**Walking exoskeleton for a pilot with paraplegia**

**Who and why**
- A university team and its partner clinic want one machine in which a pilot with no leg function can stand up, walk and sit down.
- The team maintains it at a bench with hand tools.

**What it does**
- A powered leg exoskeleton for level floors and dry paving, including small side steps. The pilot keeps the balance on crutches.
- The pilot gets in from a wheelchair, with one helper and without being lifted over the machine.

**The pilot**
- Up to 100 kg; hip to knee 430 mm, knee to ankle 430 mm.
- Hips up to 325 mm across; thighs 500 to 550 mm round.

**Targets**
- One machine a year.
- Hip: 95° forward, 20° back, 20° outward. Knee: 100° bent. Ankle: 20° down, 12° up.
- Hip and knee swing at 150°/s or more, to catch a stumble.
- Width, standing: 600 mm at most, for doorways.
- Nothing more than 300 mm behind the pilot's back.
- Mass with battery: 35 kg.
- 48 V supply, 500 W average draw, one hour of walking per battery.

**Safety**
- If power fails, a loaded knee or hip gives by no more than 3° and then holds.
- No fault may push a knee more than 5° past straight.
- A helper walking behind can stop the machine.
- No finger reaches a moving drive, and no cable hangs outside.

**Maker**
- A mechatronics firm with printing, sheet work, welding, milling, turning and electronics assembly. Outside suppliers do casting, moulding, forging, laminating and coating, and distributors supply drives and bearings.

**Design reasoning**

**What the joints must carry**

The pilot and the machine together come to about 140 kg, or 1.37 kN. Rising from a bench, each knee carries half of that, with the load line up to 0.25 m behind the knee: 1.37 / 2 × 0.25 = 170 Nm. Standing on one leg with that knee 95 mm ahead of the load line takes 130 Nm. I want 120 Nm continuous and 250 Nm peak at hip and knee.

On one leg, about 1.1 kN hangs some 125 mm inside the hip's side-swing axis, so abduction sees 140 Nm. The crutches take a share of this in normal walking, so I ask for 69 Nm continuous and 150 Nm peak; that share has to be measured. The ankle gets 90 and 150 Nm.

**Two kinds of drive**

A ball screw on a lever is light and slim, but its torque falls with the lever's angle. The knee swings 114°, so at the ends, 57° off square, only cos 57° = 54% would be left. The ankle swings 40° and keeps cos 20° = 94%. So hip and knee get rotary units, and ankle and abduction get linear ones. A rotary unit at the ankle would also put a 148 mm drum on an axis 88 mm above the floor, 14 mm clear of it.

In the rotary unit, a flat 72 mm motor of 3.6 Nm lies beside a size 32 strain-wave gear and drives it by a belt, 30 to 36 teeth. The cup is fixed and the circular spline turns, so the ratio is 1.2 × 101 = 121. At 70% efficiency, 250 Nm needs 250 / (121 × 0.7) = 3.0 Nm from the motor. Its 3,500 rpm gives 173°/s. The alternative is the motor on the gear's own axis. Its 31 mm would replace a 10 mm pulley, and the brake that now lies inside that pulley would need about 9 mm more. That is 30 mm a side, and 540 mm of width becomes the full 600.

Both motors ride on the thigh, 122 mm from their axes. Between them at least 430 − 2 × (122 + 36) = 114 mm is left, where the 72 mm long controller sits. The shin stays light to swing.

A crossed-roller bearing, 110 × 126 × 8 mm, carries each hip and knee. Its rings are clamped across 0.2 mm gaps, so the screws squeeze the bearing and not the housing. The output ring's bearing spigot and spline seat are turned in one chucking, because the gear is centred by them.

The linear unit has a 0.42 Nm frameless motor on a 12 × 2 mm screw: 2π × 0.42 × 0.9 / 0.002 = 1.19 kN, and 3.1 kN at the motor's 1.1 Nm peak. The ankle's lever is 78 mm at its shortest, which gives 93 Nm. The crank's is never under 58 mm, which gives 69 Nm. With a nut rated at 5.1 kN, the screw lasts (5.1 / 1.19)³ = 79 million turns, or 157 km of travel. Two angular-contact bearings take the thrust.

**When the power goes**

Closing the motor's windings only slows a joint. I estimate 470 Nm·s/rad, so 130 Nm still sinks the knee at 16°/s and uses up the 3° in a fifth of a second. So hip and knee also get a pin lock. A four-spoked steel star lies in the gear pulley, and without current a spring drops a solenoid's pin between its spokes. The next spoke comes within 90 / 101 = 0.9° of joint travel.

The star is pressed on a dry lining by a 650 N disc spring, so that the pin may drop at speed. With the spring's own seat it slips at 2.7 Nm or more, which is 273 Nm at the joint: above the drive's peak and twice the standing load. The price is that the motor must take up the load and turn the star free before the pin lifts.

Hard stops don't rely on software. At hip and knee a lug runs in a closed groove under the output ring, out of a finger's reach, and meets its ends about 1.4° past the range. The shin's nose and tail meet the foot bracket, and the crank meets a frame post, each 2° past the range, so no ball screw runs against its own end.

**Frame, foot and fixtures**

Carbon limbs would need separate moulds for left and right, for one machine. I mill the limbs from 7075 plate instead, pocketed to 5 mm walls and a 3 mm floor. Where two dowels place a joint, one sits in a round hole and the other in a slot, since two round holes would fight over a few hundredths.

Behind the pelvis, two 8 mm plates stand 56 mm apart on seven turned posts. The abduction shafts turn in taper rollers in these plates, with their actuators between them. The battery, boards and computer share the same backpack.

For getting in, each leg swings out 60° on an upright hinge once a ball-lock pin is pulled. A rigid pelvis would save two hinges, but the pilot would have to be lifted in over a leg.

The pilot stands on 7 mm aluminium footplates with rubber treads, so the fixtures mainly steer and steady. The thigh sits in a padded 5 mm metal saddle. The shin pad slides 17 mm fore and aft, to bring the pilot's knee onto the machine's. Torso bands are ABS, warm-formed, with a metal stay and hoop where the chest band pulls. Covers are powder-printed PA12, mostly 2 mm thick: no moulds, and openings where the leads need them.

**Wiring**

The leg's cables climb a chute on the hip's output and cross its axis between two round horns. They roll onto one or the other, so their length stays the same over the whole swing. The 7.5 mm cable bends no tighter there than 23 mm to its centre. A latching stop button on the backpack opens the drive switch and also drops the line that holds the brakes off. The line stays dead until the pilot resets it from the crutch.

**Putting it together**

Each gear unit is closed and greased first, then bolted to the thigh bone. Belt, pulley, brake and outer plate go on from outside, so a belt is changed without opening the gear. The lower leg follows. The pelvis is built round its backplate, which already carries the computer; the legs are hung on their hinges, then come the torso fixture, the power board and the backpack's shell. The battery slides in last, from the side.

**Check against the brief**

The changes asked for below aren't in the model that follows yet; without the abduction brakes and the ankle's guards it can't be released.

- One a year: met; nothing needs a mould or die.
- Pilot of 100 kg: the 250 Nm peak covers rising, at 170 Nm. Standing on one leg takes 130 Nm, above the 120 Nm continuous; how long the drive bears that, and the limbs' strength, must be worked out before the test with a dummy.
- Fit: met at the legs, missed at the widest hips. The hip drums stand 366 mm apart, both links are 430 mm, and the thigh straps close round 440 to 620 mm. The pelvic band, 118 mm above the hip axis, is only 294 mm wide inside; to be tested on the pilot. That is 31 mm under the widest hips, so it must be made wider and the hip arms set as much further out, since at 25° outward they pass only 3 mm from it; 540 + 31 = 571 mm still meets the width. The longer hip beams, and the abduction drives' load with the legs further out, have to be worked out.
- Ranges: met. Hip 110° forward, 26° back, 25° outward (asked: 95°, 20°, 20°); knee 112° (100°); ankle 25° down, 15° up (20°, 12°).
- Speed: met at 48 V, 173°/s against 150°/s, but only down to 48 × 150 / 173 = 41.6 V, or 3.2 V a cell. The computer must end the walk there.
- Width: met, 540 mm over the hip caps, and 571 mm once the hip arms are set out, against 600 mm.
- Depth: met, 255 mm of 300 mm, from the back pads to the battery pin's knob.
- Mass: missed. It adds up to about 40 kg; the four rotary joints and the milled limbs weigh most. A question to the team: is this acceptable, with a little more for the brakes? Carbon limbs would win back only part of the 5 kg.
- Battery: met on paper. 48 V × 12 Ah = 576 Wh against 500 Wh. The walk ends at 41.6 V, so it must be replaced once it gives less than 500 / 576 = 87% of its rating down to there. The 500 W average draw itself isn't shown; it has to be worked out over a stride and measured.
- Power loss: not shown yet at the knee and in the hip's forward swing. Under 170 Nm they sink at 170 / 470 rad/s, or 21°/s, so with 0.9° to the next spoke, relay and pin must drop within 2.1 / 21 = 0.1 s; the suppliers must confirm that, and a test prove it. Missed in the hip's side swing, which has no holding brake. Each abduction screw must get a spring-applied holding brake for at least 140 / 0.058 × 0.002 / (2π) = 0.77 Nm; the units grow longer, and the backpack taller. The way of the motor's leads past the brake, and the backpack's new height, have to be worked out.
- Knee past straight: the stop stands at 3.4°, inside the 5°; whether its lug bears a runaway joint's blow is still to be calculated.
- Getting in, and the helper's stop: provided; to be tested with the pilot.
- Fingers: missed at the ankle, whose rod and levers move in the open. Printed guards on shin and foot must overlap and enclose them over their whole swing; the room beside the pilot's ankle is still to be checked. The belts are guarded; to be tried with a test finger.
- Cables: missed in places. Most leads run under covers, but short lengths show at the ankle and its motor, and between the backpack and the hip beams' hoods. The ankle's guards must also cover the leads there, and a rubber boot each gap at the hoods; the boot has to follow 40° of side swing, and its shape is still to be worked out.
- Upkeep: mostly screws and pins. Riveted straps and bands must be drilled out, pressed bearings need a press, and glued encoders and pads are replaced, not repaired. So a hand puller and a draw bolt for the bearings come with the machine.

Weak spots remain. The ankle has no holding brake and abduction none yet, so without power they sink slowly to their stops; at the ankle only the crutches catch that. The team must say whether it accepts this; if not, the ankle's screws need brakes too. The ankle's 150 Nm holds the full weight only to 150 / 1.37 = 109 mm ahead of its axis, so further forward the crutches must help. Standing on one leg without crutches is above the abduction drive's continuous rating, so its heating there must be worked out. The ratings of gears, screws and solenoids are what I order to, and need the suppliers' confirmation.

design.py (build123d, millimetres) builds the pieces and their assembly, and ends with product, the parts list, where each made piece names the folder of its shop programs. Part 1 of 5:

FILE: design.py
"""Powered leg exoskeleton: eight driven axes, four strain-wave joints and four ball-screw actuators."""

import math
from collections import defaultdict
from functools import cache

from build123d import *


# Pelvis pieces are drawn about the hip centre: x forward, y to the left, z up.
# Leg pieces are drawn about their upper axis: x forward, y down the leg, z outward from the middle of the body.
# Handed pieces are drawn for the left side.
LEFT, RIGHT = 1, -1
HIP_HEIGHT, THIGH, SHIN = 914.9, 430, 430
STRIDE = {LEFT: {"hip": 23.5, "knee": 1.5, "ankle": 14}, RIGHT: {"hip": -24, "knee": -1, "ankle": 9}}
RANGES = {"abduction": (-15, 25), "transfer": (0, 60), "hip": (-26, 110), "knee": (-2, 112), "ankle": (-25, 15)}
OVERRUN = 2  # from the ends of the ankle's and the abduction's range to their stops
WALL, STOUT_WALL, COVER_GAP = 2, 2.5, 0.2  # printed covers; the stout wall is for hip covers, hoods, cable ways and battery tray
LEAD_IN, SLIP, END_PLAY, CLAMP_GAP = 0.5, 0.04, 0.1, 0.2

# Metric screws
PITCH = {2.5: 0.45, 3: 0.5, 4: 0.7, 5: 0.8, 6: 1, 8: 1.25, 10: 1.5}
TAP_DRILL = {2.5: 2.05, 3: 2.5, 4: 3.3, 5: 4.2, 6: 5, 8: 6.8, 10: 8.5}
CLEARANCE = {2.5: 2.9, 3: 3.4, 4: 4.5, 5: 5.5, 6: 6.6, 8: 9}
COUNTERBORE = {3: 6.5, 4: 8, 5: 9.5, 6: 11}
CAP_HEAD = {2.5: 4.5, 3: 5.5, 4: 7, 5: 8.5, 6: 10}
BUTTON_HEAD = {2.5: 4.7, 3: 5.7, 4: 7.6, 5: 9.5, 6: 10.5}
SUNK_HEAD, DRILL_POINT = 2.24, 140
SHOULDER_SCREWS = {8: (6, 11, 13, 5.5)}  # ISO 7379: thread, its length, head, its height
BALL_BEARINGS = {"6801": (12, 14.9, 21, 5), "6901": (12, 15.8, 24, 6), "686": (6, 8.2, 13, 5), "6200": (10, 16.4, 30, 9), "7200": (10, 18.3, 30, 9)}  # bore, inner ring, outside, width
TAPER_OUTSIDE, TAPER_WIDTH, TAPER_CUP, TAPER_SEAT = 47, 15, 11.5, 12  # taper roller bearing 32005 X
SEATS = {"6801": 20.99, "6901": 23.99, "686": 12.99, "32005": 46.98}  # bored N7
DOWEL_SEATS = {4: 3.99, 6: 5.98}  # reamed under size, 0.02 and 0.03 tight on an m6 dowel; the mating piece is reamed H7
DOWEL_FLOAT = 0.5  # where a dowel or spigot already places the mating piece, the next dowel stands in a slot, with so much room at each end


def circle_of(radius, count, first=0):
    return [polar(radius, first + 360 * k / count) for k in range(count)]


def polar(radius, angle):
    return radius * math.cos(math.radians(angle)), radius * math.sin(math.radians(angle))


def stops_of(joint):
    return RANGES[joint][0] - OVERRUN, RANGES[joint][1] + OVERRUN


def both(*points):
    """Each point and its mirror image across the middle line."""
    return [(s * x, y) for x, y in points for s in (1, -1)]


# Rotary unit: z outward from the drum's face, y toward the motor
HIP_FACE, KNEE_FACE, KNEE_LEAN = 183, 165, 10
DRUM_R, DRUM_TOP, DRUM_FLOOR, DRUM_WEB, DRUM_ROUND, DRUM_BOSS_R = 74, 24, 6.5, 3.5, 5, 31
RIM_TOP = DRUM_TOP - CLAMP_GAP  # the main bearing stands proud of the rim, so that the stop ring squeezes it
TAB_BOTTOM, TAB_TOP, TAB_HALF, TAB_END, TAB_NECK, TAB_ROOT = 5, 16, 40, 174, 31, 96
TAB_ROOF = [(TAB_HALF, 140), (22, TAB_END)]
ROOT_SCREWS, ROOT_DOWEL, TAB_SCREWS, TAB_DOWEL, LEAD_SLOT = both((21, 84)), (0, 80), both((21, 160)), (12, 164), (14, 165)
CROSS_BORE, CROSS_OUTSIDE, CROSS_AT = 110, 126, 16  # cross-roller bearing RA11008
GEAR_D, CUP_R, CUP_AT, SPLINE_AT, SPLINE_TOP, GEAR_RATIO = 110, 41, 18, 30, 40, 101  # size 32 short cup, 100:1; 101 off the circular spline
CUP_SCREWS, SPLINE_SCREWS, CARRIER_SCREWS = circle_of(24, 12, 15), circle_of(50, 12), circle_of(49, 6, 15)
CUP_BOSS, CUP_BORE, WAVE_AT, WAVE_TOP, WAVE_HUB = 3, 30, 31, 39, (25, 34)
STOP_CIRCLE, STOP_TOP, STOP_LUG_TOP, STOP_BORE_R, STOP_BEVEL = 68.5, 28, 33.5, 60.5, 3
STOP_TRACK, STOP_GROOVE, STOP_SPAN, STOP_PLAY = 67.6, 7.4, 75, 0.5  # the groove's radius, its width, its degrees to each side, and the lug's room in it
STOP_MIDDLE, STOP_SWING = {"Hip": -48, "Knee": -45}, {"Hip": 69, "Knee": 58}
STOP_SCREWS, STOP_DOWELS = both(*(polar(STOP_CIRCLE, a) for a in (-68, -12, 20, 72))), circle_of(STOP_CIRCLE, 2, 90)  # uneven, so that a ring fits one way only
OUTPUT_R, OUTPUT_BORE_R, OUTPUT_BOTTOM, OUTPUT_TOP, OUTPUT_HALF, OUTPUT_END = 73, 43, 29, 43, 28, 125
OUTPUT_ROOT, OUTPUT_SHOULDER_R, OUTPUT_BLEND, OUTPUT_FLOOR, OUTPUT_POCKET = 12, 58.5, 5, 36, (65, 156, 228, 12)  # the pocket's radius, start, span and width
SEAT_RELIEF, SEAT_RELIEF_TOP, SEAT_ROUND, PILOT_PLAY = 0.6, 34, 1, 0.02  # the seat is 110 H7; the grease cover's pilot is finish-turned to its own ring's gauged seat, with this play
OUTPUT_SCREWS, OUTPUT_DOWELS, OUTPUT_DOWEL_DEPTH, CABLE_GROOVE = both((19, 92), (19, 116)), both((19, 104)), 8, (14, 39)
CARRIER_AT, CLAMP_R = 9.5, 57.5
READHEAD_R, READHEAD_WIDTH, READHEAD_SPAN, READHEAD_DEPTH = 46, 14, 80, 3
LEAD_GROOVE = (2.4, -30, 74)  # its size, start and span under the hip's stop ring, for the encoder's lead
SHAFT_D, SHAFT_BEARING_AT, SHAFT_FLOAT, OUTER_BEARING_AT, KEY = 12, 5, 0.2, 40, 4
SEAL_AT, SEAL_D, SEAL_WIDTH, COVER_HUB_R, COVER_HUB_TOP, ORING_R = 35.5, 26, 4, 16, 47, 43.75
MOTOR_AT, MOTOR_D, MOTOR_TOP, MOTOR_ROOM, MOTOR_PAD = 122, 72, 47, 75, (46, 50, 1.5)
MOTOR_SCREWS, MOTOR_MID_SCREWS, PULLEY_SCREWS = both((16, MOTOR_AT - 15), (16, MOTOR_AT + 15)), both((16, MOTOR_AT)), circle_of(11.5, 4, 45)
BELT_PITCH, MOTOR_TEETH, GEAR_TEETH, PITCH_LINE, BELT_AT, BELT_WIDTH, BELT_BACK = 5, 30, 36, 0.57, 48.4, 9, 1.5  # HTD 5M
PULLEY_AT, PULLEY_TOP, PULLEY_HUB_TOP = 48, 58, 56.5
TOOTH_GAP, TOOTH_DEPTH, TOOTH_TIP = 3.2, 2.2, 0.45
ROLLER_AT, ROLLER_SLIDE, ROLLER_SHIM = (37, 41), (-6, 4), 1.5  # the belt is 410 long, and its path 412.3 to 409.3 over the slide
PLATE_AT, PLATE_TOP, PLATE_R, PLATE_HALF, PLATE_END, ENCODER_SEAT = 59, 63, 45, 29, 167, 62
PLATE_SCREWS, PLATE_DOWELS, COVER_CIRCLE = both((9.5, 80.5), (16, 160)), [(0, 80.5), (0, 160)], 37
ENCODER_SCREWS = both((10, MOTOR_AT))
GUARD_R, GUARD_END, GUARD_WALL, GUARD_SCREWS = 44, 55, 2, both(polar(COVER_CIRCLE, -15))

# Holding brake on the gear's input shaft: without current, a spring drops a solenoid's pin between the spokes of a star that lies in the gear pulley on a slip clutch
STAR_BORE, STAR_ROOT_R, STAR_TIP_R, STAR_SHEET, STAR_SPOKES, STAR_SPOKE, STAR_ROOM_R = 21, 17, 23.4, 3, 4, 6, 24
LINING_D, LINING = 30, 2
DISC_SPRING, SPRING_FITTED = (31.5, 16.3, 0.8, 1.85), 1.2  # DIN 2093 C 31.5: outside, bore, thickness, free height
SPRING_CAP_R, SPRING_CAP_SPIGOT_R, SPRING_CAP_TOP = 10, 8, 60
SOLENOID_AT, SOLENOID_D, SOLENOID_HEIGHT, SOLENOID_NOSE, SOLENOID_FLANGE, SOLENOID_SCREWS, SOLENOID_LEAD = (18, 10), 22, 19, 8, 1.5, [(0, 14), (0, -14)], 50  # last: the way its lead leaves
BRAKE_PIN_D, BRAKE_LIFT, BRAKE_STROKE = 5, 0.8, 3.5  # drawn released, with the pin lifted so far over the star

# The cables' way over the hip's axis, in the unit's frame
CHUTE_AT, CHUTE_SCREW, CHUTE_MOUTH, CHUTE_FOOT, CHUTE_END = 45, 65, 46, 56, 76  # degrees behind the output's arm, then radii
CABLE_WAY, CABLE_BEND, CABLE_SLOPE, CABLE_LOW, CABLE_HIGH, CABLE_CREST = 9, 23, 60, 42, 67, 48
HORN_R, HORN_AT, HORN_WRAP, ROOF_R, ROOF_AT, ROOF_TOP, GUIDE_FLOOR, HORN_SCREWS = 22, 10, 40, 42, 76, 82, 4.5, both(polar(COVER_CIRCLE, 15))

# Thigh
BONE_HALF, BONE_END_R, BONE_WALL, BONE_FLOOR, BONE_SHELF, BONE_DOWEL_DEPTH = 40, 74.2, 5, 3, 51, 10
THIGH_RAMP, THIGH_RIBS, THIGH_RIB_TOP, THIGH_POCKET, KNEE_LEAD_AT = 236, (189, 223), 212, 169, 179
THIGH_COVER_RIM, THIGH_COVER_FACE, THIGH_COVER_START, KNEE_COVER_R, COVER_ROUND = 201, 254, 86, 82, 9
THIGH_SHOULDER, KNEE_OPENING, KNEE_OPENING_TOP = 233.5, (41, 243), 212.5  # the shin swings through the opening, and stays a finger's width from its front edge
THIGH_FRONT_SCREWS, THIGH_REAR_SCREWS = [(106, 206), (106, 218), (179, 206), (179, 218), (211, 206)], [(106, 212), (238, 212)]
BULGE_SCREWS = [(0.15, 207), (0.8, 207), (0.8, 218)]  # share of the slanted face, z
HIP_CAP_RIM, HIP_CAP_FACE, HIP_CAP_R, HIP_CAP_FACE_R, CAP_BOSS = 236, 270, 85, 77, 3
CAP_SCREWS, KNEE_SCREWS, COVER_BOSS = (-75, -105, 135), (-125, -155, 55), 21.5  # angles about the axis
CONTROLLER, CONTROLLER_SCREWS = (66, 72), both((27, 17), (27, -17))
RELAY, RELAY_SLOT, RELAY_FLOOR, THIGH_RELAYS = (16, 32, 28), ((-27, 272), (-27, 344)), 192, [(-27, 290), (-27, 326)]
RESISTOR, RESISTORS = (26, 22, 11), [(-20, 241), (7, 241)]
CUFF_AT, CUFF_WIDTH, CUFF_SHEET, CUFF_LINER, SHELL_SHEET, WEBBING = sum(THIGH_RIBS) / 2, 54, 5, 6, 3, 2
CUFF_FLAT, CUFF_R, CUFF_FLANK, CUFF_TAIL, CUFF_SCREWS = 22, 44, 45, 18, both(*((14, y) for y in THIGH_RIBS))
CUFF_CENTRE, STRAP_R, STRAP_RUN = 56, 72, 15  # drawn shut tight, 440 round; with 80 of their lap left, the straps close round 620

# Shin
SHIN_FACE, SHIN_TOP, SHIN_LOW_TOP, SHIN_REAR, SHIN_FRONT, SHIN_START, SHIN_END = 178, 208, 194, -38, 48, 76, 385
SHIN_RAMPS, SHIN_RAMP_ANGLE, SHIN_POCKET_END, SHIN_RELAY = [(280, SHIN_TOP, 202), (344, 202, SHIN_LOW_TOP)], 30, 358, (-6, 246)  # a ramp: y, and the heights before and after it
TONGUE_IN, TONGUE_OUT, TONGUE_R, NOSE, TAIL, NOSE_R = 168 + END_PLAY, 186 - END_PLAY, 22, (44, 426), -32, 9
SHIN_RIBS, SHIN_RIB_TOP, DRIVER_X, DRIVER, DRIVER_SCREWS = (172, 212), 196, 9, (50, 50), both((20, 20), (20, -20))
SHIN_COVER_RIM, SHIN_COVER_START = 182, 85
SHIN_COVER_ROWS = [(65, -41, 240, 16), (145, -43, 247, 20), (225, -45, 246, 24), (305, -43, 229, 21), (385, -41, 206, 8)]  # y, rear, outer face, corner radius
SHIN_FRONT_SCREWS, SHIN_END_SCREWS, SHIN_REAR_SCREWS = [(y, 187) for y in (196, 256, 312)], [(113, 200), (366, 187)], [(y, 187) for y in (150, 345)]
YOKE_AT, YOKE_HALF, YOKE_BASE, YOKE_ARM = (-83, 224, 177), 14, 13, 8
YOKE_SCREWS, YOKE_DOWEL = [(YOKE_AT[1] + k, 196) for k in (-7, 7)], [(YOKE_AT[1], 184)]
ARM_AT, ARM_HALF, ARM_SEAT, HOLDER_HALF, HOLDER_TOP, HOLDER_HEEL, HOLDER_END = 140, 14, 13, 19, 222, 11, 95
HOLDER_SCREWS, ARM_SCREWS = [(39, ARM_AT - 10), (39, ARM_AT + 10), (19, ARM_AT)], [(x, ARM_AT) for x in (72, 86)]
ARM_END, ARM_SLIDE = 64, (-15, 2)  # the pad is set from 45 to 62 ahead of the line from knee to ankle
CALF_Z, SHELL_FRONT, SHELL_AT, SHELL_HEIGHT, SHELL_FLAT, SHELL_R, SHELL_SIDE = 95, 121, 135, 108, 12, 43, 48
CARRIER_THICK, ARM_THICK, ADJUSTER = 6, 8, (86, 40, 12)
BACKING, BACKING_TIP, BACKING_WALL, BACKING_RIB, BACKING_BOSS, SADDLE_R, SADDLE_WALL, SHIN_PAD = 48, 70, 1.5, 18, 7, 40, 3, 10
SHELL_WASHERS, SHELL_LUGS, ADJUSTER_SCREWS = both((30, 39), (30, -39)), [(0, -36), (0, 36)], both((10, 0))
CALF_STRAP_WIDTH, CALF_LAP, CALF_WRAP = 60, 22, (85, 90)  # drawn shut tight; let out round a calf 120 behind the pad, tab and strap still lap by 80

# Foot: about the ankle axis
LEVER_EYE, LEVER_PLATE, FORK_IN, FORK_OUT = (-83, 12), 8, 167, 187
POST_REAR, POST_FRONT, POST_TOP, POST_STEP, POST_HORN = -16, 32, 27, 54, (-26, 25)
POST_SCREWS, POST_DOWELS, LEVER_TIE = [(-5, 35), (21, 35)], [(25, 47), (-9, 47)], (-50, 15)  # the front dowel bears most, and has the round holes
LEVER_HOLES = [(-42, 0), (-26, 17)]
SOLE_AT, FOOTPLATE, HEEL_PLATE, HEEL_PLATE_END, HEEL_RIB, FOOT_Z, TREAD = 66, 7, 11, 88, 155.5, 116, 4
BALL_OF_FOOT, TIP_FROM = (128, 168), 174
FOOT_HALVES = [(-38, 30, 22), (40, 38, 200), (155, 43, 120), (218, 26, 24)]  # x, half width, corner radius
FOOT_SCREWS = [(14, FOOT_Z + 8), (50, FOOT_Z + 8), (-4, FOOT_Z - 14), (74, FOOT_Z - 14)]
AXLE_D, ANKLE_ENCODER_SCREWS = 15, both((11.5, 0))

# Linear unit: about its trunnions, z toward the motor
BODY_R, BAND_R, BAND_HALF, TRUNNION_FLAT, BODY_TOP = 25, 29, 10, 27 - END_PLAY, 80
TRUNNION_GAP, TRUNNION_PIN = 28, 10
STATOR_R, STATOR_AT, STATOR_TOP, HUB_TOP, THRUST_TOP, TAIL_BEARING_AT = 22, 12, 67, 65, 10, 75
THRUST_BORE, _, THRUST_D, THRUST_WIDTH = BALL_BEARINGS["7200"]
THRUST_AT, THRUST_SHOULDER_R, LOCK_NUT_ROOM_R = THRUST_TOP - 2 * THRUST_WIDTH, 12, 8.5
TUBE_R, TUBE_BORE, TUBE_HEAD_R, ROD_D, PISTON_D, PIN_D, EYE_WIDTH = 13, 21.5, 23, 16, 21, 8, 12
TUBE_SCREWS, END_CAP_SCREWS, GUIDE_SCREWS, KIT_SCREWS = circle_of(19, 4, 45), (60, 180, 300), (0, 180), [(0, 13), (0, -13)]
SCREW_D, SCREW_LEAD, NUT_D, NUT_LENGTH, NUT_THREAD, PISTON, GUIDE = 12, 2, 20, 34, 10, 15, 12
COLLAR_R, COLLAR, ROD_BORE = 7.5, 2, SCREW_D + 1
LINEAR = {"Ankle": {"tube": 158, "head": 26, "rod": 115, "screw": 140}, "Hip": {"tube": 116, "head": 7, "rod": 92, "screw": 98}}  # rod: from the nut's shoulder to the eye

# Pelvis
PIVOT, CRANK, CRANK_RISE, TRUNNION = (94, 51), 66, -5, (31, 194)  # y, z
BACK_X, REAR_X, WEB, PLATE_BOSS, PLATE_BOSS_R = -185, -241, 8, 15, 32
CRANK_HUB, CRANK_END, CRANK_HORN, CRANK_WINDOW_AT, CRANK_WINDOW, STOP_POST_R, POST_D = 46, 21, (49, 12), 30, 17, 44.5, 16
FLANGE_R, FLANGE, FLANGE_SCREWS, FLANGE_DOWELS = 28, 6, [polar(21.5, s * a) for s in (1, -1) for a in (45, 90, 135)], both((21.5, 0))
PIVOT_D, BEAM_REAR, BEAM_FRONT, BEAM_BOTTOM, BEAM_TOP, BEAM_DOWEL_DEPTH = 25, -160, -132, 70, 134, 11
HINGE, HINGE_D, HINGE_AXLE, HINGE_SEAT, HINGE_BUSH, FORK_BOTTOM, FORK_TOP, FORK_WEB, WEB_END = (-146, 202), 12, 60, 58, 12, 84, 120, 4, 185.5
LOCK_Y, LOCK_D, LOCK_LAND, LOCK_PULL, HINGE_EYE, EYE_BLEND, HEEL_R = 160, 10, 10, 68, 28, 4.5, 23
ARM_IN, ARM_BOTTOM, ARM_TOP, ARM_FRONT, ARM_TONGUE = 190, FORK_BOTTOM + END_PLAY, 128, 38, 4
HIP_COVER_IN, HIP_COVER_FACE, HIP_COVER_FRONT = 188, 232, 66
HIP_COVER_SIDE = [(HIP_COVER_FRONT, 80, 4), (HIP_COVER_FRONT, 134, 6), (-44, 132, 14), (-82, 164, 10), (-164, 156, 0), (-164, 80, 0)]
HIP_COVER_SCREWS, HIP_COVER_BELOW, HIP_SKIRT, HIP_ARCH, HIP_BLEND = [(-30, 201), (4, 201)], [(-75, 201)], 68, (-122, 30), 14
CAMERA, CAMERA_AT, CAMERA_SCREWS = (42, 23), (208, 106), [(196, 91), (196, 121)]
HOOD_FROM, HOOD_TO, HOOD_TOP, HOOD_HALF, HOOD_SCREWS = 129, 178, 150, 17.5, [(HINGE[0], 134)]
PACK_FRONT, PACK_SEAM, PACK_HALF, PACK_WIDE, PACK_CREASE, PACK_TOP, PACK_ROUND = -166, -178, 142, 152, 140, 302, 9
PACK_REAR = [(-292, PACK_TOP, 12), (-313, 232, 60), (-315, 150, 30), (-345, 112, 20), (-345, 28, 20), (-320, 0, 12)]
VENT_AT, VENT, VENT_SLOTS, FAN_SCREWS = (-220, 250), (42, 38), 6, both((16, 16), (16, -16))
PACK_SCREWS, TRAY_SCREW, JACK_AT, STOP_AT, SWITCH_AT = [(-245, 217), (-245, 122)], (-282, 64), (-268, 123), (70, 190), (112, 190)
FRONT_SCREWS, CABLE_PORT = both((124, 134), (12, 279)), (58, 131)
FRONT_RIBS_Z, FRONT_RIBS_Y = (90, 160, 232), (42, 104)
BATTERY_X, BATTERY_Z, BATTERY_END, BATTERY_PIN, BATTERY_KEY, BATTERY_LEAD_IN = (-338, -266), (14, 114), -132, (137, 72), 16, 2  # 2.0 l: 4 x 13 cells 18650 lie across it at a pitch of 19, over their protection board
CONTACTS, CONTACT_D = [(-314.5, 91), (-303.5, 91)], 4.5
TRAY_SCREWS = both((45, 124), (30, 26))
BOARD, BOARD_AT, BOARD_SCREWS, BOARD_FUSE, STANDOFF = (150, 100), 196, both((70, 45), (70, -45)), (50, 7), 8
BOARD_PLUGS = {"battery": (62, -16), "right leg": (40, -39), "hips": (10, -39), "left leg": (-40, -39), "stop": (-66, -6), "computer": (-66, 24), "fan": (54, 42), "switch": (-54, 44)}
CONTROLLER_AT, COMPUTER_AT, COMPUTER_SCREWS, PACK_RELAYS = (-100, 190), (98, 186), both((24.5, 29), (24.5, -29)), [(-79, 243), (-97, 243)]

# Torso fixture
PANEL_X, PANEL_SHEET, PANEL_HALF, PANEL_BOTTOM, PANEL_KINK, PANEL_TOP, PANEL_BEND = -118, 4, 78, 88, 232, 380, (11, 120)
PANEL_SCREWS, BAND_SCREWS, SLEEVE_D, WASHER = both((62, 272), (66, 244)), both((22, 118)), 10, 1.6
STAY, STAY_SHEET = [(76, 234, 6), (76, 284, 10), (68, 346, 10), (38, 376, 8)], 6
KNOBS, KNOB_D, KNOB_HEIGHT = both((57, 338)), 25, 22.5
HOOP_SHEET, HOOP_WIDTH, HOOP_WRAP, HOOP_PAD, HOOP_HOLES = 5, 50, 60, 6, [(78, 0, 16), *((x, y, 14) for x in (100, 119, 138) for y in (-12, 12))]  # along it, across it, diameter
CHEST, CHEST_AT, CHEST_LEAN, CHEST_SHEET, CHEST_PAD = (152, 310), (133, 226), 2.5, 3, 8
CHEST_SLOTS = [(58, 114, 54), (40, 114, 54), (52, -106, 62)]  # y, height, length
BANDS = {"Chest": {"z": 352, "width": 54, "half": 140, "r": 100, "end": 31, "strap": 352}, "Pelvic": {"z": 118, "width": 64, "half": 150, "r": 100, "end": 35, "strap": 122}}
STRAP_ANGLE, STRAP_BEND_R, STRAP_WIDTH, LADDER, LADDER_LENGTH, LADDER_LIFT = 29, 37, 22, 2.5, 90, 5.7
STRAP_PLATE, STRAP_EDGE, STRAP_PAD, SACRUM_PAD = 2, 10, 8, 10
LADDER_RIVETS, PLATE_RIVETS = [(0, 0), (-12, 0)], [(-6, -16), (-6, 16)]


# ---------------------------------------------------------------- sketches and features

AXES = {"x": Vector(1, 0, 0), "y": Vector(0, 1, 0), "z": Vector(0, 0, 1)}


def plane_at(axis, at):
    """Sketches lie as (y, z) on x, as (x, z) on y and as (x, y) on z."""
    return {"x": Plane.YZ.offset(at), "y": Plane.XZ.offset(-at), "z": Plane.XY.offset(at)}[axis]


def outline(corners, radius=0):
    """A polygon; a third number rounds that corner."""
    points, edges, ends = [Vector(c[0], c[1]) for c in corners], [], []
    for k, corner in enumerate(corners):
        r, p = corner[2] if len(corner) > 2 else radius, points[k]
        a, b = (points[k - 1] - p).normalized(), (points[(k + 1) % len(points)] - p).normalized()
        half = math.acos(max(-1, min(1, a.dot(b)))) / 2
        ends.append((p + a * (r / math.tan(half)), p + b * (r / math.tan(half))))
        if r:
            edges.append(Edge.make_three_point_arc(ends[-1][0], p + (a + b).normalized() * (r / math.sin(half) - r), ends[-1][1]))
    edges += [Edge.make_line(ends[k - 1][1], ends[k][0]) for k in range(len(ends)) if (ends[k - 1][1] - ends[k][0]).length > 1e-6]
    face = Face(Wire(edges))
    return Sketch([face if face.normal_at().Z > 0 else -face])


def symmetric(half):
    """The corners of one half, then those of its mirror image."""
    return [*half, *[(-c[0], *c[1:]) for c in half[::-1] if c[0]]]


def box(x0, x1, y0, y1, radius=0):
    return outline([(x0, y0), (x1, y0), (x1, y1), (x0, y1)], radius)


def discs(d, points=((0, 0),)):
    with BuildSketch() as sketch:
        with Locations(*points):
            Circle(d / 2)
    return sketch.sketch


def slot(a, b, width):
    with BuildSketch() as sketch:
        SlotCenterPoint(((a[0] + b[0]) / 2, (a[1] + b[1]) / 2), b, width)
    return sketch.sketch


def arc_slot(radius, start, span, width):
    with BuildSketch() as sketch:
        SlotArc(Edge.make_three_point_arc(*(polar(radius, start + span * k) for k in (0, 0.5, 1))), width)
    return sketch.sketch


def link(a, d_a, b, d_b):
    """Two discs and what lies between their tangents."""
    way = Vector(b) - Vector(a)
    angle, spread = math.degrees(math.atan2(way.Y, way.X)), math.degrees(math.acos((d_a - d_b) / 2 / way.length))
    on = lambda centre, d, turn: Vector(centre) + Vector(polar(d / 2, angle + turn))
    ends = [[on(a, d_a, turn) for turn in (spread, 180, -spread)], [on(b, d_b, turn) for turn in (-spread, 0, spread)]]
    return Sketch([Face(Wire([*(Edge.make_three_point_arc(*e) for e in ends), Edge.make_line(ends[0][2], ends[1][0]), Edge.make_line(ends[1][2], ends[0][0])]))])


def wedge(reach, start, end, centre=(0, 0)):
    return outline([centre, *[tuple(Vector(centre) + Vector(polar(reach, start + (end - start) * k / 6)))[:2] for k in range(7)]])


def blended(sketch, inside=0, outside=0):
    """Rounds the sharp inside corners of a sketch, and the outside ones."""
    faces = []
    for face in sketch.faces():
        for radius, hollow in ((inside, True), (outside, False)):
            corners = []
            for vertex in face.vertices() if radius else ():
                p = Vector(vertex)
                ways = [e.tangent_at(k) * (1 - 2 * k) for e in face.edges() for k in (0, 1) if (e.position_at(k) - p).length < 1e-4]
                if len(ways) == 2 and ways[0].dot(ways[1]) > -0.999 and face.is_inside(p + (ways[0] + ways[1]).normalized() * 0.2) != hollow:
                    corners.append(vertex)
            face = face.fillet_2d(radius, corners) if corners else face
        faces.append(face)
    return Sketch(faces)


def pad(sketch, start, end, axis="z", mode=Mode.ADD):
    extrude(plane_at(axis, min(start, end)) * sketch, abs(end - start), dir=AXES[axis], mode=mode)


def pocket(sketch, start, end, axis="z"):
    pad(sketch, start, end, axis, Mode.SUBTRACT)


def chamfered(profile):
    """A turning profile of (r, z); a third number breaks that corner."""
    points = []
    for k, c in enumerate(profile):
        p = Vector(c[0], c[1])
        near = [Vector(*profile[(k + j) % len(profile)][:2]) for j in (-1, 1)]
        points += [tuple(p + (q - p).normalized() * c[2])[:2] for q in near] if len(c) > 2 else [c]
    return points


def turned(profile, mode=Mode.ADD):
    revolve(Plane.XZ * outline(chamfered(profile)), Axis.Z, mode=mode)


def ring(inner, outer, start, end, edge=0):
    """The profile of a plain ring or disc."""
    corners = [(inner, start), (outer, start), (outer, end), (inner, end)]
    return [(*c, edge) if edge and c[0] else c for c in corners]


def mouths(points, at, face):
    """Places on a face such as "+z", with their own z pointing out of it."""
    way = AXES[face[1]] * (1 if face[0] == "+" else -1)
    return [Plane(plane_at(face[1], at).from_local_coords(p), x_dir=AXES["y" if face[1] == "x" else "x"], z_dir=way).location for p in points]


def bored(profile, places, point=False):
    """Holes of (diameter, depth) steps from their mouths; point: they end in the drill's point."""
    d, depth = profile[-1]
    tip = depth + point * d / 2 / math.tan(math.radians(DRILL_POINT / 2))
    section = Plane.XZ * outline([(0, 0), *[(d / 2, -z) for d, z in profile], (0, -tip)])
    cutter = Solid.revolve(section.face(), 360, Axis.Z)
    add([place * cutter for place in places], mode=Mode.SUBTRACT)


def drilled(d, depth, places, point=False):
    bored([(d, 0), (d, depth)], places, point)


def seat(d, depth, places):
    """A bore for a bearing or bush, with its lead-in."""
    bored([(d + 2 * LEAD_IN, 0), (d, LEAD_IN), (d, depth)], places)


def doweled(d, depth, places):
    pilot = round(d - 0.2, 1)
    bored([(d, 0), (d, depth), (pilot, depth), (pilot, depth + 1)], places, True)


def dowel_slot(d, pair):
    """Lies at the second place of a pair and points at the first: its flanks hold the angle, and its length leaves their distance free."""
    first, second = map(Vector, pair)
    way = (second - first).normalized() * DOWEL_FLOAT
    return slot(tuple(second - way)[:2], tuple(second + way)[:2], d + SLIP)


def tapped(m, depth, places):
    """A blind thread, with the drilled hole that runs on under it."""
    bored([(m, 0), (m, depth), (TAP_DRILL[m], depth), (TAP_DRILL[m], depth + 2 * PITCH[m])], places, True)


def counterbored(m, sink, depth, places):
    bored([(COUNTERBORE[m], 0), (COUNTERBORE[m], sink), (CLEARANCE[m], sink), (CLEARANCE[m], depth)], places)


def countersunk(m, depth, places):
    bored([(SUNK_HEAD * m, 0), (CLEARANCE[m], (SUNK_HEAD * m - CLEARANCE[m]) / 2), (CLEARANCE[m], depth)], places)


def bosses(d, height, places, mode=Mode.ADD):
    """Round bosses that go into the piece from these places."""
    add([place * Pos(0, 0, -height) * Solid.make_cylinder(d / 2, height) for place in places], mode=mode)


def rim(part, axis, end):
    """The edges round the face at one end of a part."""
    return part.faces().sort_by(Axis((0, 0, 0), AXES[axis]))[end].outer_wire().edges()


def shifted(points, x=0, y=0):
    return [(p[0] + x, p[1] + y) for p in points]


def mirrored(left, about=Plane.YZ):
    with BuildPart() as part:
        add(left)
        mirror(about=about, mode=Mode.REPLACE)
    return part.part


class Strip:
    """A strip of sheet that lies on z = 0 about its origin. ahead and behind: lengths and (angle, inner radius) bends toward +x and -x."""

    def __init__(self, sheet, width, ahead, behind=None, holes=(), corner=0, k=0.5):
        self.sheet, self.width, self.holes, self.corner, self.k = sheet, width, holes, corner, k
        self.ways = {1: ahead, -1: behind or ahead}

    def length(self, leg):
        return abs(math.radians(leg[0])) * (leg[1] + self.k * self.sheet) if isinstance(leg, tuple) else leg

    def reach(self, way):
        return sum(map(self.length, self.ways[way]))

    def at(self, flat, across=0, lift=0):
        """The place so far along the flat blank, on the underside, with z into the sheet."""
        way, left, place = 1 if flat >= 0 else -1, abs(flat), Location()
        for leg in self.ways[way]:
            run = min(left, self.length(leg))
            if isinstance(leg, tuple):
                centre = leg[1] + self.sheet if leg[0] > 0 else -leg[1]
                place = place * Pos(0, 0, centre) * Rot(0, -way * leg[0] * run / self.length(leg), 0) * Pos(0, 0, -centre)
            else:
                place = place * Pos(way * run, 0, 0)
            left -= run
        return place * Pos(0, across, lift)

    def section(self):
        legs, flat, edges = [*self.ways[-1][:0:-1], self.ways[-1][0] + self.ways[1][0], *self.ways[1][1:]], -self.reach(-1), []
        point = lambda s, lift: (self.at(s, 0, lift).position.X, self.at(s, 0, lift).position.Z)
        edges += [Edge.make_line(point(s, 0), point(s, self.sheet)) for s in (flat, self.reach(1))]
        for leg in legs:
            for lift in (0, self.sheet):
                a, b, c = (point(flat + self.length(leg) * k, lift) for k in (0, 0.5, 1))
                edges.append(Edge.make_three_point_arc(a, b, c) if isinstance(leg, tuple) else Edge.make_line(a, c))
            flat += self.length(leg)
        return Sketch([Face(Wire(edges))])


def bent(strip):
    with BuildPart() as part:
        pad(strip.section(), -strip.width / 2, strip.width / 2, "y")
        if strip.corner:
            tips = [strip.at(way * strip.reach(way), side * strip.width / 2, strip.sheet / 2).position for way in (1, -1) for side in (1, -1)]
            fillet([e for e in part.edges() if any((e.center() - tip).length < 0.01 for tip in tips)], strip.corner)
        for flat, across, d in strip.holes:
            drilled(d, strip.sheet + 2, [strip.at(flat, across, strip.sheet + 1)])
    return part.part


# ---------------------------------------------------------------- rotary unit

def readhead_angles(joint):
    """Where the encoder's arc starts on the drum's face, and the way it runs."""
    return (265, -READHEAD_SPAN) if joint == "Hip" else (-5, -READHEAD_SPAN)


def readhead_screws(joint):
    start, span = readhead_angles(joint)
    return [polar(READHEAD_R, start + span * k) for k in (0.1, 0.9)]


def readhead_way(joint):
    """The groove that takes the encoder's lead to the rim."""
    return polar(READHEAD_R, readhead_angles(joint)[0]), polar(DRUM_R + 4, 322 if joint == "Hip" else 52)


def drum(joint):
    """The flexspline housing; its tab carries the motor and bolts to the thigh bone, and is as deep as the drum at its root."""
    neck = [(TAB_NECK, 0), (TAB_NECK, 93, 7), (TAB_HALF, 102, 7)] if joint == "Hip" else [(TAB_HALF, 0)]
    motor_screws = MOTOR_SCREWS + (MOTOR_MID_SCREWS if joint == "Hip" else [])
    with BuildPart() as part:
        turned([(0, 0), (DRUM_R, 0), (DRUM_R, TAB_TOP), (0, TAB_TOP)])
        fillet(rim(part, "z", 0), DRUM_ROUND)
        pad(blended(discs(2 * DRUM_R) + outline(symmetric([*neck, *[(*c, 8) for c in TAB_ROOF]])), 7), TAB_BOTTOM, RIM_TOP)
        pocket(box(-DRUM_R, DRUM_R, TAB_ROOT, TAB_END) + discs(MOTOR_ROOM, [(0, MOTOR_AT)]), TAB_TOP, RIM_TOP)
        if joint == "Knee":
            pad(box(-MOTOR_PAD[0] / 2, MOTOR_PAD[0] / 2, MOTOR_AT - MOTOR_PAD[1] / 2, MOTOR_AT + MOTOR_PAD[1] / 2, 4), TAB_BOTTOM - MOTOR_PAD[2], TAB_BOTTOM)
        else:
            pocket(arc_slot(DRUM_R - LEAD_GROOVE[0] + 9, *LEAD_GROOVE[1:], 18), RIM_TOP - LEAD_GROOVE[0], RIM_TOP)
        turned([(DRUM_BOSS_R, DRUM_FLOOR), (STOP_BORE_R, DRUM_FLOOR), (STOP_BORE_R, CROSS_AT), (CROSS_OUTSIDE / 2, CROSS_AT),
                (CROSS_OUTSIDE / 2, RIM_TOP - LEAD_IN), (CROSS_OUTSIDE / 2 + LEAD_IN, RIM_TOP), (0, RIM_TOP), (0, CUP_AT + 2),
                ((CUP_BORE - SLIP) / 2, CUP_AT + 2), ((CUP_BORE - SLIP) / 2, CUP_AT), (DRUM_BOSS_R, CUP_AT)], Mode.SUBTRACT)
        pocket(arc_slot(READHEAD_R, readhead_angles(joint)[0] + 68, 180, 26), DRUM_WEB, DRUM_FLOOR)  # the floor is thick only under the encoder
        seat(SEATS["6801"], CUP_AT + 2 - SHAFT_BEARING_AT, mouths([(0, 0)], CUP_AT + 2, "+z"))
        bored([(18, 0), (18, 1), (13, 1), (13, SHAFT_BEARING_AT)], mouths([(0, 0)], SHAFT_BEARING_AT, "+z"))
        counterbored(5, 8, CUP_AT, mouths(CUP_SCREWS, 0, "-z"))
        tapped(4, 9, mouths(STOP_SCREWS, RIM_TOP, "+z"))
        doweled(DOWEL_SEATS[4], 8.5, mouths(STOP_DOWELS, RIM_TOP, "+z"))
        counterbored(6, 6.5, RIM_TOP - TAB_BOTTOM, mouths(ROOT_SCREWS + TAB_SCREWS, TAB_BOTTOM, "-z"))
        counterbored(4, TAB_BOTTOM + 5.5, TAB_TOP, mouths(motor_screws, 0, "-z"))
        doweled(DOWEL_SEATS[6], 6.5, mouths([ROOT_DOWEL], RIM_TOP, "+z") + mouths([TAB_DOWEL], TAB_TOP, "+z"))
        pocket(arc_slot(READHEAD_R, *readhead_angles(joint), READHEAD_WIDTH) + slot(*readhead_way(joint), 9), 0, READHEAD_DEPTH)
        drilled(2.5, DRUM_FLOOR, mouths(readhead_screws(joint), 0, "-z"))
        drilled(9, DRUM_FLOOR, mouths([polar(READHEAD_R, readhead_angles(joint)[0] - READHEAD_SPAN / 2)], 0, "-z"))
    return part.part


def make_hip_drum():
    return drum("Hip")


def make_knee_drum():
    return drum("Knee")


def stop_ring(joint):
    """Clamps the cross-roller bearing. Its lug runs in the groove under the output ring, out of a finger's reach, and meets its ends just past the ends of the range."""
    half = STOP_SPAN - STOP_SWING[joint]
    with BuildPart() as part:
        turned([(STOP_BORE_R, DRUM_TOP), (DRUM_R, DRUM_TOP), (DRUM_R, STOP_TOP), (STOP_BORE_R, STOP_TOP, STOP_BEVEL)])
        pad(arc_slot(STOP_TRACK, STOP_MIDDLE[joint] + 180 - half, 2 * half, STOP_GROOVE - 2 * STOP_PLAY), STOP_TOP, STOP_LUG_TOP)
        countersunk(4, STOP_TOP - DRUM_TOP, mouths(STOP_SCREWS, STOP_TOP, "+z"))
        drilled(4, STOP_TOP - DRUM_TOP, mouths(STOP_DOWELS[:1], STOP_TOP, "+z"))  # beside the lug
        pocket(dowel_slot(4, STOP_DOWELS), DRUM_TOP, STOP_TOP)
    return part.part


def make_hip_stop_ring():
    return stop_ring("Hip")


def make_knee_stop_ring():
    return stop_ring("Knee")


def make_right_hip_stop_ring():
    return mirrored(make_hip_stop_ring())


def make_right_knee_stop_ring():
    return mirrored(make_knee_stop_ring())


OUTPUT_SPIGOT = [(CROSS_BORE / 2 - LEAD_IN, CROSS_AT + CLAMP_GAP), (CROSS_BORE / 2, CROSS_AT + CLAMP_GAP + LEAD_IN), (CROSS_BORE / 2, DRUM_TOP, 0.4), (OUTPUT_SHOULDER_R, DRUM_TOP),
                 (OUTPUT_SHOULDER_R + OUTPUT_BOTTOM - DRUM_TOP, OUTPUT_BOTTOM, OUTPUT_BLEND), (OUTPUT_R, OUTPUT_BOTTOM)]
OUTPUT_SEAT = [(GEAR_D / 2 + LEAD_IN, OUTPUT_TOP), (GEAR_D / 2, OUTPUT_TOP - LEAD_IN), (GEAR_D / 2, SEAT_RELIEF_TOP), (GEAR_D / 2 + SEAT_RELIEF, SEAT_RELIEF_TOP - SEAT_RELIEF),
               (GEAR_D / 2 + SEAT_RELIEF, SPLINE_AT, SEAT_ROUND), (OUTPUT_BORE_R, SPLINE_AT)]
OUTPUT_RING = [(OUTPUT_BORE_R, CROSS_AT + CLAMP_GAP), *OUTPUT_SPIGOT, (OUTPUT_R, OUTPUT_TOP), *OUTPUT_SEAT]


def stop_groove():
    return arc_slot(STOP_TRACK, 270 - STOP_SPAN, 2 * STOP_SPAN, STOP_GROOVE)


def make_output_ring():
    """A deep flange spreads the arm's moment round the ring, and a cone with rounded corners leads it past the spline's seat into the spigot.
    The spigot is shorter than the main bearing is wide, so that the ring carrier squeezes the bearing."""
    with BuildPart() as part:
        revolve(Plane.XZ * outline(OUTPUT_RING), Axis.Z)
        pad(blended(discs(2 * OUTPUT_R) + box(-OUTPUT_HALF, OUTPUT_HALF, 0, OUTPUT_END, 7), OUTPUT_ROOT) - discs(2 * OUTPUT_R - 2), OUTPUT_BOTTOM, OUTPUT_TOP)
        pocket(arc_slot(*OUTPUT_POCKET), OUTPUT_FLOOR, OUTPUT_TOP)
        pocket(stop_groove(), DRUM_TOP, STOP_LUG_TOP + STOP_PLAY)
        drilled(4, SPLINE_AT - CROSS_AT, mouths(SPLINE_SCREWS, SPLINE_AT, "+z"))
        counterbored(4, 5.5, SPLINE_AT - CROSS_AT, mouths(CARRIER_SCREWS, SPLINE_AT, "+z"))
        drilled(6, OUTPUT_TOP - OUTPUT_BOTTOM, mouths(OUTPUT_SCREWS, OUTPUT_TOP, "+z"))
        tapped(3, 6, mouths(both(polar(CHUTE_SCREW, 90 - CHUTE_AT)), OUTPUT_TOP, "+z"))
        doweled(DOWEL_SEATS[6], 8.5, mouths(OUTPUT_DOWELS, OUTPUT_BOTTOM, "-z"))
        pocket(slot((0, OUTPUT_R + 2), (0, OUTPUT_END), CABLE_GROOVE[0]), CABLE_GROOVE[1], OUTPUT_TOP)
    return part.part


RING_CARRIER = [(40, CARRIER_AT), (CLAMP_R, CARRIER_AT, LEAD_IN), (CLAMP_R, CROSS_AT), (OUTPUT_BORE_R - SLIP, CROSS_AT), (OUTPUT_BORE_R - SLIP, CROSS_AT + 1.5, LEAD_IN), (40, CROSS_AT + 1.5)]
CUP_CLAMP = ring(19, 29.5, CUP_AT + CUP_BOSS, CUP_AT + CUP_BOSS + 7, LEAD_IN)
OUTER_BEARING_TOP, COVER_PILOT_R = OUTER_BEARING_AT + BALL_BEARINGS["6901"][3], (GEAR_D - PILOT_PLAY) / 2
GREASE_COVER = [(SEAL_D / 2, SEAL_AT, LEAD_IN), (COVER_HUB_R, SEAL_AT), (COVER_HUB_R, SPLINE_TOP), (COVER_PILOT_R, SPLINE_TOP, LEAD_IN), (COVER_PILOT_R, OUTPUT_TOP), (COVER_HUB_R, OUTPUT_TOP), (COVER_HUB_R, COVER_HUB_TOP),
                (11, COVER_HUB_TOP), (11, OUTER_BEARING_TOP), (SEATS["6901"] / 2, OUTER_BEARING_TOP), (SEATS["6901"] / 2, SEAL_AT + SEAL_WIDTH, 0.3), (SEAL_D / 2, SEAL_AT + SEAL_WIDTH)]

SHAFT_COLLAR, SHAFT_TOP = SHAFT_BEARING_AT + BALL_BEARINGS["6801"][3] + SHAFT_FLOAT, PULLEY_HUB_TOP - CLAMP_GAP  # its end screw clamps pulley, outer bearing, sleeve and wave generator; the inner bearing floats
INPUT_SHAFT = [(0, 0.5), (3, 0.5, LEAD_IN), (3, SHAFT_BEARING_AT), (SHAFT_D / 2, SHAFT_BEARING_AT, LEAD_IN), (SHAFT_D / 2, SHAFT_COLLAR), (7.4, SHAFT_COLLAR),
               (7.4, WAVE_HUB[0]), (SHAFT_D / 2, WAVE_HUB[0]), (SHAFT_D / 2, SHAFT_TOP, LEAD_IN), (0, SHAFT_TOP)]
SEAL_SLEEVE = ring((SHAFT_D + SLIP) / 2, 8, WAVE_HUB[1], OUTER_BEARING_AT, LEAD_IN)
KEYS_AT = (sum(WAVE_HUB) / 2, PULLEY_HUB_TOP - 5)
ROLLER_Z, ROLLER_R = PLATE_AT - ROLLER_SHIM - BALL_BEARINGS["6200"][3], BALL_BEARINGS["6200"][2] / 2
ROLLER_END = PLATE_AT - CLAMP_GAP  # short of the plate, so that its screw clamps the inner ring between head and shim
ROLLER_PIN = [(0, ROLLER_Z - 1), (7, ROLLER_Z - 1), (7, ROLLER_Z), (5.003, ROLLER_Z), (5.003, ROLLER_END, 0.3), (0, ROLLER_END)]
ROLLER_WAY = [(ROLLER_AT[0] + k, ROLLER_AT[1]) for k in ROLLER_SLIDE]


def pulley_r(teeth):
    return round(teeth * BELT_PITCH / math.tau - PITCH_LINE, 2)


GEAR_PULLEY = [((SHAFT_D + SLIP) / 2, OUTER_BEARING_TOP), (7.4, OUTER_BEARING_TOP), (7.4, PULLEY_AT), (pulley_r(GEAR_TEETH), PULLEY_AT), (pulley_r(GEAR_TEETH), PULLEY_TOP - 0.5), (30.5, PULLEY_TOP - 0.5),
               (30.5, PULLEY_TOP + 0.5), ((SHAFT_D + SLIP) / 2, PULLEY_TOP + 0.5)]
STAR_AT, STAR_HUB_R, SPRING_TOP = PULLEY_HUB_TOP - STAR_SHEET, (STAR_BORE - SLIP) / 2, PULLEY_HUB_TOP + SPRING_FITTED
STAR_ROOM = [(0, PULLEY_HUB_TOP), (STAR_HUB_R, PULLEY_HUB_TOP, LEAD_IN), (STAR_HUB_R, STAR_AT - LINING), (STAR_ROOM_R, STAR_AT - LINING), (STAR_ROOM_R, PLATE_AT), (0, PLATE_AT)]
SPRING_CAP = [(CLEARANCE[5] / 2, PULLEY_HUB_TOP), (SPRING_CAP_SPIGOT_R, PULLEY_HUB_TOP, 0.3), (SPRING_CAP_SPIGOT_R, SPRING_TOP), (SPRING_CAP_R, SPRING_TOP), (SPRING_CAP_R, SPRING_CAP_TOP, LEAD_IN),
              (SUNK_HEAD * 2.5, SPRING_CAP_TOP), (CLEARANCE[5] / 2, SPRING_CAP_TOP + CLEARANCE[5] / 2 - SUNK_HEAD * 2.5)]
MOTOR_PULLEY = [(0, MOTOR_TOP + 2.5), (5, MOTOR_TOP + 2.5), (5, MOTOR_TOP, LEAD_IN), (26, MOTOR_TOP), (26, PULLEY_AT + 0.2), (pulley_r(MOTOR_TEETH), PULLEY_AT + 0.2),
                (pulley_r(MOTOR_TEETH), PULLEY_TOP), (0, PULLEY_TOP)]


def make_ring_carrier():
    """Clamps the bearing's inner ring and carries the joint encoder's magnet ring."""
    with BuildPart() as part:
        turned(RING_CARRIER)
        drilled(4, CROSS_AT - CARRIER_AT, mouths(CARRIER_SCREWS, CROSS_AT, "+z"))
    return part.part


def make_cup_clamp():
    with BuildPart() as part:
        turned(CUP_CLAMP)
        drilled(5, 7, mouths(CUP_SCREWS, CUP_AT + CUP_BOSS, "-z"))
    return part.part


def make_grease_cover():
    """It sits in the circular spline's own seat and holds the input shaft's outer bearing, so that the wave generator runs true to the spline."""
    with BuildPart() as part:
        turned(GREASE_COVER)
        turned(ring(ORING_R - 1.1, ORING_R + 1.1, SPLINE_TOP, SPLINE_TOP + 1.2), Mode.SUBTRACT)
        drilled(CLEARANCE[4], OUTPUT_TOP - SPLINE_TOP, mouths(SPLINE_SCREWS, OUTPUT_TOP, "+z"))
    return part.part


def key_shape(width, length, at):
    return slot((0, at - (length - width) / 2), (0, at + (length - width) / 2), width)


def make_input_shaft():
    with BuildPart() as part:
        turned(INPUT_SHAFT)
        tapped(5, 12, mouths([(0, 0)], SHAFT_TOP, "+z"))
        for at in KEYS_AT:
            pocket(key_shape(KEY, 8, at), SHAFT_D / 2 - 2.5, SHAFT_D, "y")  # keyways DIN 6885
    return part.part


def make_seal_sleeve():
    with BuildPart() as part:
        turned(SEAL_SLEEVE)
    return part.part


def tooth_gap(teeth):
    """One flank of an HTD 5M gap on +x: where its tip's round leaves the rim, that round's centre, and the centre of the root."""
    rim_r, across = pulley_r(teeth), TOOTH_GAP / 2 + TOOTH_TIP
    centre = Vector(math.sqrt((rim_r - TOOTH_TIP) ** 2 - across ** 2), across)
    return centre.normalized() * rim_r, centre, rim_r - TOOTH_DEPTH + TOOTH_GAP / 2


def tooth_gaps(teeth):
    tip, centre, root = tooth_gap(teeth)
    half, flip = TOOTH_GAP / 2, lambda p: Vector(p.X, -p.Y)
    flank, foot = Vector(centre.X, half), Vector(root, half)
    edges = [Edge.make_three_point_arc(foot, (root - half, 0), flip(foot)), Edge.make_three_point_arc(tip, (tip.X + 1, 0), flip(tip))]
    for a, b, c in ((foot, flank, tip), map(flip, (foot, flank, tip))):
        edges += [Edge.make_line(a, b), Edge.make_tangent_arc(b, (1, 0), c)]
    return Sketch([Rot(0, 0, 360 * k / teeth) * Face(Wire(edges)) for k in range(teeth)])


def make_gear_pulley():
    with BuildPart() as part:
        turned(GEAR_PULLEY)
        pocket(tooth_gaps(GEAR_TEETH), PULLEY_AT, PULLEY_TOP - 0.5)
        turned(STAR_ROOM, Mode.SUBTRACT)
        pocket(box(-KEY / 2, KEY / 2, 0, SHAFT_D / 2 + 1.8), OUTER_BEARING_TOP, PLATE_AT)
    return part.part


def brake_star():
    spokes = [Rot(0, 0, 360 * k / STAR_SPOKES) * box(0, STAR_ROOM_R, -STAR_SPOKE / 2, STAR_SPOKE / 2) for k in range(STAR_SPOKES)]
    return blended((discs(2 * STAR_ROOT_R) + spokes) & discs(2 * STAR_TIP_R), 2, 0.5)


def make_brake_star():
    """The brake's pin stops one of its spokes. It is pressed on its dry lining, and slips there only above the joint's peak torque, so that the pin may drop in at speed."""
    with BuildPart() as part:
        pad(brake_star(), 0, STAR_SHEET)
        drilled(STAR_BORE, STAR_SHEET, mouths([(0, 0)], STAR_SHEET, "+z"))
    return part.part


def make_spring_cap():
    """Under the input shaft's end screw, it seats on the pulley's hub, and holds the disc spring down on the star."""
    with BuildPart() as part:
        turned(SPRING_CAP)
    return part.part


def make_motor_pulley():
    with BuildPart() as part:
        turned(MOTOR_PULLEY)
        pocket(tooth_gaps(MOTOR_TEETH), PULLEY_AT + 0.2, PULLEY_TOP)
        counterbored(3, 4, PULLEY_TOP - MOTOR_TOP, mouths(PULLEY_SCREWS, PULLEY_TOP, "+z"))
        drilled(6.1, 2.5, mouths([(0, 0)], PULLEY_TOP, "+z"))
    return part.part


def make_roller_pin():
    with BuildPart() as part:
        turned(ROLLER_PIN)
        drilled(5, ROLLER_END - ROLLER_PIN[0][1], mouths([(0, 0)], ROLLER_END, "+z"))
    return part.part


def make_bearing_housing():
    """The outer plate: it holds the tensioner's bearing, the motor encoder and the brake's solenoid, which has a seat for each leg, and keeps the cables on it off belt and roller."""
    tail = outline(symmetric([(PLATE_HALF, 0), (PLATE_HALF, 152, 8), (20, PLATE_END, 5)]))
    with BuildPart() as part:
        pad(blended(link((0, 0), 2 * PLATE_R, ROLLER_WAY[1], 2 * ROLLER_R + 2) + tail, 6), PLATE_AT, PLATE_TOP)
        pocket(slot((0, -12), (0, 20), 2 * SPRING_CAP_R + 3) + box(-23, 23, -27, -9, 7) + box(-23, 17, 46, 73, 7) + box(-23, 23, 88, 106, 7), PLATE_AT, PLATE_AT + 2)
        seat(SOLENOID_NOSE, PLATE_TOP - PLATE_AT, mouths(both(SOLENOID_AT), PLATE_TOP, "+z"))
        drilled(2.5, PLATE_TOP - PLATE_AT, mouths(both(*shifted(SOLENOID_SCREWS, *SOLENOID_AT)), PLATE_TOP, "+z"))
        drilled(3, PLATE_TOP - PLATE_AT, mouths(circle_of(COVER_CIRCLE, 12, 15), PLATE_TOP, "+z"))
        pocket(slot(*ROLLER_WAY, CLEARANCE[5]), PLATE_AT, PLATE_TOP)
        pocket(box(-15, 15, MOTOR_AT - 13, MOTOR_AT + 26, 4), ENCODER_SEAT, PLATE_TOP)
        drilled(10, ENCODER_SEAT - PLATE_AT, mouths([(0, MOTOR_AT)], ENCODER_SEAT, "+z"))
        drilled(2.5, ENCODER_SEAT - PLATE_AT, mouths(ENCODER_SCREWS, ENCODER_SEAT, "+z"))
        countersunk(4, PLATE_TOP - PLATE_AT, mouths(PLATE_SCREWS, PLATE_TOP, "+z"))
        drilled(4, PLATE_TOP - PLATE_AT, mouths(PLATE_DOWELS[:1], PLATE_TOP, "+z"))
        pocket(dowel_slot(4, PLATE_DOWELS), PLATE_AT, PLATE_TOP)
    return part.part


def make_belt_guard():
    """Keeps fingers from the belt in the gap under the cover"""
    horseshoe = lambda r: discs(2 * r) + box(-r, r, 0, GUARD_END)
    roller = lambda wall: slot(*ROLLER_WAY, 2 * (ROLLER_R + 1 + wall))
    outside = horseshoe(GUARD_R) + (roller(GUARD_WALL) & box(0, DRUM_R, 0, ROLLER_AT[1] + 3))
    with BuildPart() as part:
        pad(outside - horseshoe(GUARD_R - GUARD_WALL) - roller(0), PULLEY_AT, PLATE_AT)
        pad(outside - horseshoe(32.5) - roller(0), PLATE_AT - GUARD_WALL, PLATE_AT)
        drilled(CLEARANCE[3], GUARD_WALL, mouths(GUARD_SCREWS, PLATE_AT, "+z"))
    return part.part


HORNS, CHUTE_SEAT = both((HORN_R + CABLE_WAY / 2, HORN_AT)), OUTPUT_TOP + 3


def make_cable_chute():
    """On the hip's output ring, along +x: it lifts the leg's cables onto the outer plate and aims them at the axis"""
    bend, slope = CABLE_BEND - CABLE_HIGH + PLATE_TOP, math.radians(CABLE_SLOPE)
    crest = CABLE_CREST + bend * math.tan(slope / 2)
    under = [(CHUTE_FOOT, OUTPUT_TOP), (CHUTE_FOOT, PULLEY_AT + 1), (CHUTE_MOUTH, PLATE_AT)]
    cheek = outline([*under, (CHUTE_MOUTH, ROOF_AT, 3), (CHUTE_END - 10, ROOF_AT, 8), (CHUTE_END, PLATE_AT - 3, 8), (CHUTE_END, OUTPUT_TOP - 4), (OUTPUT_R - 1, OUTPUT_TOP - 4), (OUTPUT_R - 1, OUTPUT_TOP)])
    floor = outline([*under, (CHUTE_MOUTH, PLATE_TOP), (crest, PLATE_TOP, bend), (crest + (PLATE_TOP - OUTPUT_TOP - 1.5) / math.tan(slope), OUTPUT_TOP + 1.5), (crest + (PLATE_TOP - OUTPUT_TOP - 1.5) / math.tan(slope), OUTPUT_TOP)])
    with BuildPart() as part:
        pad(floor, -CABLE_WAY / 2, CABLE_WAY / 2, "y")
        for side in (1, -1):
            pad(cheek, side * CABLE_WAY / 2, side * (CABLE_WAY / 2 + STOUT_WALL), "y")
        pocket(discs(2 * OUTPUT_R + COVER_GAP), OUTPUT_BOTTOM, OUTPUT_TOP)  # the cheeks reach over the rim, so that one screw holds it
        counterbored(3, PLATE_TOP - CHUTE_SEAT, PLATE_TOP - OUTPUT_TOP, mouths([(CHUTE_SCREW, 0)], PLATE_TOP, "+z"))
    return part.part


def make_cable_guide():
    """On the hip's outer plate. The cables cross the axis under its roof and roll onto one horn or the other, so that their length stays the same
    over the whole range and no bend is tighter than three diameters. It carries the cap, and the brake's solenoid stands in its rear horn"""
    horns, seats = discs(2 * HORN_R, HORNS) & discs(2 * ROOF_R), both(*cover_screws(CAP_SCREWS[1:]))
    hollows = discs(2 * HORN_R - 4, HORNS) & discs(2 * ROOF_R - 4)
    with BuildPart() as part:
        pad(horns - hollows, PLATE_TOP, ROOF_AT)
        for way in zip(both(SOLENOID_AT), both(*shifted([polar(HORN_R + STOUT_WALL, SOLENOID_LEAD)], *SOLENOID_AT))):
            pocket(slot(*way, 4), PLATE_TOP, CABLE_HIGH + 2)  # for the solenoid's lead
        pad(discs(2 * ROOF_R) - hollows, ROOF_AT, ROOF_AT + STOUT_WALL)
        pad(discs(2 * COVER_CIRCLE + 3) - discs(2 * COVER_CIRCLE - 3) + discs(9, seats), ROOF_AT, ROOF_TOP)
        pad(discs(9.5, HORN_SCREWS), PLATE_TOP, ROOF_TOP)
        counterbored(3, ROOF_TOP - PLATE_TOP - GUIDE_FLOOR, ROOF_TOP - PLATE_TOP, mouths(HORN_SCREWS, ROOF_TOP, "+z"))
        drilled(4, ROOF_TOP - ROOF_AT, mouths(seats, ROOF_TOP, "+z"))
    return part.part


# ---------------------------------------------------------------- thigh

HIP_UNIT = Pos(0, 0, HIP_FACE)
KNEE_TURN = 180 + KNEE_LEAN
KNEE_UNIT = Pos(0, THIGH, KNEE_FACE) * Rot(0, 0, KNEE_TURN)


def from_knee(u, v):
    """A point of the knee unit, on the thigh."""
    return tuple((KNEE_UNIT * Pos(u, v)).position)[:2]


def bulge(grow=0):
    """The front of the thigh round the knee motor."""
    a, b, c = from_knee(-TAB_ROOF[1][0], TAB_END), from_knee(-TAB_HALF, TAB_ROOF[0][1]), from_knee(-TAB_HALF, 55)
    return [(BONE_HALF + grow, THIGH_RAMP + 8 - grow / 2), (a[0] + grow, a[1] - grow / 2), (b[0] + grow, b[1]), (c[0] + grow, c[1])]


def bulge_screws(out=0):
    a, b = (Vector(p) for p in bulge()[1:3])
    normal = Vector((b - a).Y, -(b - a).X).normalized()
    return [Plane(a + (b - a) * share + normal * out + Vector(0, 0, z), z_dir=normal).location for share, z in BULGE_SCREWS]


def belt_channel():
    island = box(-15, 15, 60, 91, 5)
    return link((0, 0), 62, (0, MOTOR_AT), 56) - island
